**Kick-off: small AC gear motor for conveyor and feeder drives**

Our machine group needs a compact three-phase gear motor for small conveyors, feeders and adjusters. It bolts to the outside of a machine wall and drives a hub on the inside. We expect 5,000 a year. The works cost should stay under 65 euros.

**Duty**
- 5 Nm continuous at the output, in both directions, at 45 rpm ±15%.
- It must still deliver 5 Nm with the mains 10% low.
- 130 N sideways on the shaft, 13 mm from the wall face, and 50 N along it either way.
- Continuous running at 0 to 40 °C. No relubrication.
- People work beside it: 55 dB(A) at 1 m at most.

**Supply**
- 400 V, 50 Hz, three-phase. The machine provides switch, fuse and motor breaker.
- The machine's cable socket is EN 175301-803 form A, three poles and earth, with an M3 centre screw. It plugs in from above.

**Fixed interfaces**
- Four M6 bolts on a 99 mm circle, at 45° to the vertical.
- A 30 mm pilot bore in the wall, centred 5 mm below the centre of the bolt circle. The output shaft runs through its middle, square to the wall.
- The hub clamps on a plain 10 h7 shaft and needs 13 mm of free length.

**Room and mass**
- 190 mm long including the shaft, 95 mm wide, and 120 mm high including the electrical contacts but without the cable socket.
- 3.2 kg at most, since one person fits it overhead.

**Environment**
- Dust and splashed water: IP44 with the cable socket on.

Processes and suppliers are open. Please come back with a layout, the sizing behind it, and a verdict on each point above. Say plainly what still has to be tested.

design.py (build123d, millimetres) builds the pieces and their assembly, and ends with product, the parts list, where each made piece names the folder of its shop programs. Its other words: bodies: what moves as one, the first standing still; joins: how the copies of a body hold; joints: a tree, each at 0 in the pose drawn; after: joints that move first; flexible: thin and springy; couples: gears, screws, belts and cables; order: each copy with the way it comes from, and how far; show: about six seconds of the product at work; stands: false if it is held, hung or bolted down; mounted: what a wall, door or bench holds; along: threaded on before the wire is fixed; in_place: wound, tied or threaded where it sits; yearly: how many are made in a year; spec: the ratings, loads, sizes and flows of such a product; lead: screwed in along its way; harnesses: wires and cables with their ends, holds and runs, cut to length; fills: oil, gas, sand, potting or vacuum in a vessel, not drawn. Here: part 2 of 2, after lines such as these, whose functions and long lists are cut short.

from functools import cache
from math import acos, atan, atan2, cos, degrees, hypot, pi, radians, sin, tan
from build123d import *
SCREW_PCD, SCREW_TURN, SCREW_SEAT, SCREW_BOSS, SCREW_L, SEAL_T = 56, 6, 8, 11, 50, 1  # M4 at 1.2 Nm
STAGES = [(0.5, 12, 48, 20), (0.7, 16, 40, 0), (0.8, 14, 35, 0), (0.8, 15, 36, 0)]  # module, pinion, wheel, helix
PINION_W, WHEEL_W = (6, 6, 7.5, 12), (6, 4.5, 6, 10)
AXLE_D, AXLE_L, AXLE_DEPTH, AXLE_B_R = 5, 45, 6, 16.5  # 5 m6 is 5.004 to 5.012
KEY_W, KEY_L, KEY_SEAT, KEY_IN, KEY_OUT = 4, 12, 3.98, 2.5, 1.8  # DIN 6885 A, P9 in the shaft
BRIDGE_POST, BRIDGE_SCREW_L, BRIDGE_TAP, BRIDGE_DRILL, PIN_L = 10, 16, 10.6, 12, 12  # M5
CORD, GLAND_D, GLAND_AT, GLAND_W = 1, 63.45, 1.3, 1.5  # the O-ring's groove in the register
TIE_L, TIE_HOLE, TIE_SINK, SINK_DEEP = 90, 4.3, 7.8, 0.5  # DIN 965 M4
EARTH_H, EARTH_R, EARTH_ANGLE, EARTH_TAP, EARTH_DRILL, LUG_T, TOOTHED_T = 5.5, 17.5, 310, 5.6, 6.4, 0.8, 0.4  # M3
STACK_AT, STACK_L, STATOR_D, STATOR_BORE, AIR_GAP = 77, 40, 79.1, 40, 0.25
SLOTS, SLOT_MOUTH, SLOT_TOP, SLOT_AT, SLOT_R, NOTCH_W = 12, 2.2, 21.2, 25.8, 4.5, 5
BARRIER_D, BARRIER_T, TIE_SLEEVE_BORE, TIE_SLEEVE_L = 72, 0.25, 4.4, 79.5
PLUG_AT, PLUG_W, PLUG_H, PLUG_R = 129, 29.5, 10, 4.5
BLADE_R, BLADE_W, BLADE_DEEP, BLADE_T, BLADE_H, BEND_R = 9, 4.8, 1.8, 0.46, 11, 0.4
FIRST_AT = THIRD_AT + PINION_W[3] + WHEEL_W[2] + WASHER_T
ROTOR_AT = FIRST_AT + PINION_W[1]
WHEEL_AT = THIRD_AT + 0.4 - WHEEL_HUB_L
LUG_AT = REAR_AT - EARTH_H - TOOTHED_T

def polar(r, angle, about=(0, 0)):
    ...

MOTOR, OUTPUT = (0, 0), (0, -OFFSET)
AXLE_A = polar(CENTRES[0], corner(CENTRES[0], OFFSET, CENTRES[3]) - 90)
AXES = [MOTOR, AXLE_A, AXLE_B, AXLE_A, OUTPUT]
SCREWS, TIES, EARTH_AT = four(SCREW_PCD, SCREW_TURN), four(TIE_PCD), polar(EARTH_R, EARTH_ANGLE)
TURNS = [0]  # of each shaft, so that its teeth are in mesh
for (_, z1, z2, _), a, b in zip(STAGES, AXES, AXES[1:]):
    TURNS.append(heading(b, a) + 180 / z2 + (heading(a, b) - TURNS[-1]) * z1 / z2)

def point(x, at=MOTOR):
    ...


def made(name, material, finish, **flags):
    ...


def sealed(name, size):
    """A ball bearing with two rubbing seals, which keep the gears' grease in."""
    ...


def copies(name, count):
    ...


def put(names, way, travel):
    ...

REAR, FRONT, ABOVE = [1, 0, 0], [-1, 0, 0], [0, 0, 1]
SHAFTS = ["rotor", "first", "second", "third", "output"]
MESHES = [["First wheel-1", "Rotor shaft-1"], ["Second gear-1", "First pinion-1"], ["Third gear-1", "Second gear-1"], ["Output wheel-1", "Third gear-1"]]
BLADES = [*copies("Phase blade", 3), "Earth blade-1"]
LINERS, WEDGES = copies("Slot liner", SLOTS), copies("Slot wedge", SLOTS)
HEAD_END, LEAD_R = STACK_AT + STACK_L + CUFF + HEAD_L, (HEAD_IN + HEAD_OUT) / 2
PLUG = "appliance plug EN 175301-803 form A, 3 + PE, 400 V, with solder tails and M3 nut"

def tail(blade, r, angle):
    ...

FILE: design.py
def arc(*angles, r=LEAD_R, behind=2.5):
    """Places in the room behind the winding."""
    return [point(HEAD_END + behind, polar(r, a)) for a in angles]


def lacing(angle):
    return {"by": "tape", "on": "Winding-1", "at": arc(angle, behind=1.8)[0], "along": [0, *polar(1, angle + 90)], "after": "Plug screw-1"}


product = {
    "name": "Three-phase spur gear motor, 55 W, 60:1",
    "yearly": 5000,
    "pieces": {
        **made("Gear housing", "zinc", "#8d979b zinc"),
        **made("First wheel", "alloy steel 42CrMo4", "steel"),
        **made("First pinion", "sintered steel", "steel"),
        **made("Second gear", "sintered steel", "steel"),
        **made("Third gear", "sintered steel", "steel"),
        **made("Output wheel", "sintered steel", "steel"),
        **made("Spacer", "sintered bronze", "bronze"),
        **made("Bridge", "sintered bronze", "bronze"),
        **made("Output shaft", "alloy steel 42CrMo4", "steel"),
        **made("Front shield", "aluminium A380", "aluminium"),
        **made("Rear shield", "aluminium A380", "aluminium"),
        **made("Motor tube", "aluminium 6063-T6", "#232327 paint", set=True),
        **made("Stator core", "electrical steel M400-50A", "steel"),
        **made("Slot liner", "polyester film", "white plastic"),
        **made("Slot wedge", "polyester film", "white plastic"),
        **made("Head barrier", "polyester film", "white plastic"),
        **made("Winding", "copper winding", "copper"),
        **made("Rotor core", "electrical steel M400-50A", "steel"),
        **made("Cage", "aluminium A380", "aluminium"),
        **made("Rotor shaft", "alloy steel 42CrMo4", "steel"),
        **made("Saddle", "rubber NBR", "black rubber"),
        "Plug body": {"bought": PLUG, "material": "PA6-GF30 V0", "finish": "#2a2a2e plastic"},
        "Phase blade": {"bought": PLUG, "material": "brass C260", "finish": "tin"},
        "Earth blade": {"bought": PLUG, "material": "brass C260", "finish": "tin"},
        "Centre nut": {"bought": PLUG, "material": "brass C360", "finish": "brass",
                       "threads": [{"male": False, "d": 3, "pitch": 0.5, "from": [0, 0, 0], "to": [0, 0, -5]}]},
        "Plug gasket": {"bought": "flat gasket for EN 175301-803 form A", "material": "rubber NBR", "finish": "#9a927f rubber"},
        **sealed("Output bearing", 6900),
        "Key": {"bought": f"parallel key DIN 6885 A {KEY_W}x{KEY_W}x{KEY_L}", "material": "steel C45", "finish": "steel"},
        "Axle": {"bought": f"hardened dowel pin ISO 8734 {AXLE_D}x{AXLE_L}", "material": "bearing steel 100Cr6", "finish": "steel"},
        "Bridge pin": {"bought": f"ISO2338 {AXLE_D}x{PIN_L}"},
        "Bridge screw": {"bought": f"ISO4762 M5x{BRIDGE_SCREW_L}"},
        "Shim": {"bought": "hardened shim DIN 988 8x14x0.5", "material": "spring steel", "finish": "steel"},
        "Thrust washer": {"bought": "hardened thrust washer 5x9x0.5", "material": "spring steel", "finish": "steel"},
        "Circlip": {"bought": "circlip DIN 472 22x1", "material": "spring steel", "finish": "blackened steel", "flexible": True},
        "Shaft ring": {"bought": "splash ring for a 10 mm shaft", "material": "rubber NBR", "finish": "black rubber"},
        "O-ring": {"bought": f"ORING 63x{CORD}", "material": "rubber NBR"},  # squeezed by 22%; drawn round
        "Sealing washer": {"bought": "sealing ring DIN 7603 A 4x8", "material": "aluminium 1050-H14", "finish": "aluminium"},
        "Housing screw": {"bought": f"ISO4762 M4x{SCREW_L}"},
        "Tie screw": {"bought": f"countersunk screw DIN 965 M4x{TIE_L}", "material": "bolt steel 23MnB4", "finish": "blackened steel",
                      "threads": [{"male": True, "d": 4, "pitch": 0.7, "from": [0, 0, TIE_L - 25], "to": [0, 0, TIE_L]}]},
        "Tie sleeve": {"bought": f"stiff insulating tube {TIE_SLEEVE_BORE}x{NOTCH_W}, cut to length", "material": "polyester film", "finish": "white plastic"},
        **sealed("Bearing", 608),
        "Wave washer": {"bought": "wave washer for bearing 608, 2.5 high, 40 N at 1.5", "material": "spring steel", "finish": "blackened steel", "flexible": True},
        "Toothed washer": {"bought": "toothed lock washer DIN 6797 M3", "material": "spring steel", "finish": "zinc steel"},
        "Earth screw": {"bought": "ISO7045 M3x5"},
        "Plug screw": {"bought": "ISO7045 M3x10"},
        "Plug sleeve": {"bought": "spacer sleeve 3.2x4.5x6", "material": "brass C360", "finish": "nickel"},
        "Rating label": {"bought": "adhesive rating label", "material": "polyester film", "finish": "#d9d9cf plastic"},
        "Round label": {"bought": "adhesive round label", "material": "polyester film", "finish": "#b4b4aa plastic"},
    },
    "bodies": {
        "frame": ["Gear housing-1"],
        "rotor": ["Rotor shaft-1", "Rotor core-1", "Cage-1", *copies("Bearing inner ring", 2)],
        "first": ["First pinion-1", "First wheel-1"],
        "second": ["Second gear-1"],
        "third": ["Third gear-1"],
        "output": ["Output shaft-1", "Output wheel-1", "Key-1", "Output bearing inner ring-1", "Shaft ring-1"],
    },
    "joins": [  # housing, bridge, tie and plug screws also have locking compound, which seals their threads
        *[[c, "Gear housing-1", "press"] for c in copies("Bridge pin", 2)],
        *[[c, "Front shield-1", "press"] for c in copies("Axle", 2)],
        *[[c, "Rotor shaft-1", "press"] for c in ["Rotor core-1", *copies("Bearing inner ring", 2)]],
        *[[c, "Output shaft-1", "press"] for c in ("Output wheel-1", "Key-1", "Output bearing inner ring-1", "Shaft ring-1")],
        ["Circlip-1", "Front shield-1", "snap"],
        ["First wheel-1", "First pinion-1", "press"],
        ["Cage-1", "Rotor core-1", "overmould"],  # die-cast into the slots
        ["Stator core-1", "Motor tube-1", "press"],
        ["Motor tube-1", "Stator core-1", "stake"],  # the tie screws key it too
        *[[c, other, "glue"] for c in LINERS + WEDGES for other in ("Stator core-1", "Winding-1")],
        ["Head barrier-1", "Front shield-1", "glue"],  # self-adhesive
        ["Plug gasket-1", "Plug body-1", "rests"],  # it also grips the phase blades, and the cable socket's screw squeezes it
        *[[c, "Motor tube-1", "glue"] for c in [*copies("Rating label", 2), "Round label-1"]],
    ],
    "joints": [{"name": name, "type": "hinge", "on": "frame", "moves": name, "at": point(x, at), "axis": REAR}
               for name, x, at in zip(SHAFTS, (STACK_AT, ROTOR_AT, FIRST_AT, FIRST_AT - WHEEL_W[2], WHEEL_AT), AXES)],
    "couples": [{"follows": b, "drive": a, "ratio": -z1 / z2, "between": pair}
                for a, b, (_, z1, z2, _), pair in zip(SHAFTS, SHAFTS[1:], STAGES, MESHES)],
    "order": [
        {"put": ["Motor tube-1"]},
        {"group": "stator", "steps": [  # the coils are wound on forms and drawn in with their wedges
            {"put": ["Stator core-1"]}, put(LINERS, REAR, 50), {"put": ["Winding-1"], "in_place": "wound"}, {"put": WEDGES, "in_place": "threaded"}]},
        put("@stator", FRONT, 90),  # into the warmed tube, on a mandrel that lines its notches up with the grooves
        put(copies("Tie sleeve", 4), FRONT, 90),
        put("Saddle-1", ABOVE, 20),
        put(["Plug body-1", *BLADES, "Centre nut-1"], ABOVE, 20),  # the unlaced leads stand 60 out of the saddle for soldering
        put(copies("Plug sleeve", 4), ABOVE, 30), put(copies("Plug screw", 4), ABOVE, 30),
        {"group": "rear end", "steps": [  # the earth lead reaches its screw while the shield is held aside
            {"put": ["Rear shield-1"]}, put("Toothed washer-1", FRONT, 10), put("Earth screw-1", FRONT, 15), put("Wave washer-1", FRONT, 15)]},
        put("@rear end", REAR, 30),
        {"group": "front end", "steps": [
            {"put": ["Front shield-1"]}, put(copies("Axle", 2), FRONT, 15), put(["Bearing inner ring-1", "Bearing outer ring-1"], REAR, 20),
            put("Circlip-1", REAR, 10), put("Head barrier-1", REAR, 15),
            {"group": "rotor", "steps": [  # the cage is cast in; the core is ground and balanced once its shaft is in
                {"put": ["Rotor core-1"]}, put("Cage-1", REAR, 60), put("Rotor shaft-1", REAR, 90),
                put(["Bearing inner ring-2", "Bearing outer ring-2"], REAR, 20)]},
            put("@rotor", REAR, 30)]},  # the inner ring is backed through the shield's hole
        put("@front end", FRONT, 110),
        put(copies("Tie screw", 4), FRONT, 110),
        put(["Thrust washer-3", "Spacer-2", "O-ring-1"], FRONT, 50),
        {"group": "first gear", "steps": [{"put": ["First pinion-1"]}, put("First wheel-1", REAR, 15)]},
        {**put("@first gear", FRONT, 45), "lead": -pi * STAGES[0][0] * STAGES[0][2] / sin(radians(STAGES[0][3])), "at": point(ROTOR_AT, AXLE_A)},
        put("Thrust washer-2", FRONT, 35), put("Second gear-1", FRONT, 40), put("Third gear-1", FRONT, 35),
        put(["Thrust washer-1", "Spacer-1"], FRONT, 25),
        {"group": "housing", "steps": [
            {"put": ["Gear housing-1"]}, put(copies("Bridge pin", 2), REAR, 40),
            {"group": "output", "steps": [
                {"put": ["Output shaft-1"]}, put("Key-1", [0, *polar(1, TURNS[4] + 90)], 10), put("Output wheel-1", REAR, 30),
                put(["Output bearing inner ring-1", "Output bearing outer ring-1"], FRONT, 35)]},
            put("@output", REAR, 90), put("Shim-1", REAR, 30), put("Bridge-1", REAR, 30), put(copies("Bridge screw", 2), REAR, 40),
            put("Shaft ring-1", FRONT, 25)]},
        put("@housing", FRONT, 50),  # the output shaft is rocked to find the mesh
        put(copies("Sealing washer", 4), FRONT, 30), put(copies("Housing screw", 4), FRONT, 90),
        put("Plug gasket-1", ABOVE, 20),
        put([*copies("Rating label", 2), "Round label-1"], [0, -1, 0], 50),
    ],
    "harnesses": [
        {"name": "Phase leads", "after": "Tie sleeve-1",
         "ends": {"winding": {"on": "Winding-1", "by": "lead", "at": arc(215, behind=0)[0], "out": REAR, "row": [0, *polar(1, 215)], "pitch": 1.4},
                  **{net: tail(blade, BLADE_R + (BLADE_DEEP - BLADE_T) / 2, a) for net, blade, a in zip("UVW", BLADES, (-90, 0, 90))}},
         "holds": {"lower lacing": lacing(280), "upper lacing": lacing(25), "fork": {"at": arc(50)[0], "along": [0, *polar(1, 140)]}},
         "runs": [{"via": ["winding", 34, *arc(245), "lower lacing", 55, *arc(315, 350), "upper lacing", 13, "fork"], "cover": "white sleeve"},
                  ["fork", 45, *arc(90), point(PLUG_AT + 4, (-6.5, 34.5)), "U"], ["fork", 32, point(PLUG_AT + 7, (3.7, 37)), "V"],
                  ["fork", 31, point(PLUG_AT + 3, (7.5, 34)), "W"]],
         "wires": [[net, f"winding.{k + 1}", f"{net}.1", f"AWG24 PTFE {colour}", 0.19] for k, (net, colour) in enumerate(zip("UVW", ("brown", "black", "grey")))]},
        {"name": "Earth lead", "after": "Tie sleeve-1",
         "ends": {"blade": tail("Earth blade-1", BLADE_R, 180),
                  "lug": {"on": "Earth screw-1", "by": "ring M3", "at": point(LUG_AT, EARTH_AT), "out": [0, *polar(1, EARTH_ANGLE - 90)], "row": FRONT}},
         "holds": {"lacing": lacing(140)},
         "runs": [["blade", 45, point(PLUG_AT - 5, (-3.7, 38)), point(PLUG_AT + 2, (-4, 34)), *arc(115, r=31), "lacing", 72, *arc(175, 210, 245, r=30, behind=5), "lug"]],
         "wires": [["PE", "blade.1", "lug.1", "AWG22 PTFE green-yellow"]]},
    ],
    "show": [{"move": {"rotor": 60 * 360}, "seconds": 6, "steady": True}],
    "spec": {  # the machine supplies switch, fuse and a motor breaker set to 0.19 A
        "volts": 400, "watts": 55, "ip": 44, "grams": 2670, "size": [170, 83, 107],  # watts at the rotor; IP44 with the socket on
        "mates": [["Gear housing-1", "PCD 99"], ["Plug body-1", "coil A"], ["Output shaft-1", "plain shaft 10"]],
        "work": [{"drive": "rotor", "by": "motor", "out": "output", "travel": 6, "newtons": 5600, "rated": 198}],  # a turn of the rotor; N mm
        "loads": [{"joint": "output", "newton_metres": 5.6},
                  {"on": "Output shaft-1", "newtons": 150, "way": [0, 0, -1], "at": point(-13, OUTPUT)}],
    },
    "fills": [{"in": "Gear housing-1", "of": "lithium grease", "litres": 0.02}],
    "stands": False,
    "mounted": ["Gear housing-1"],
}
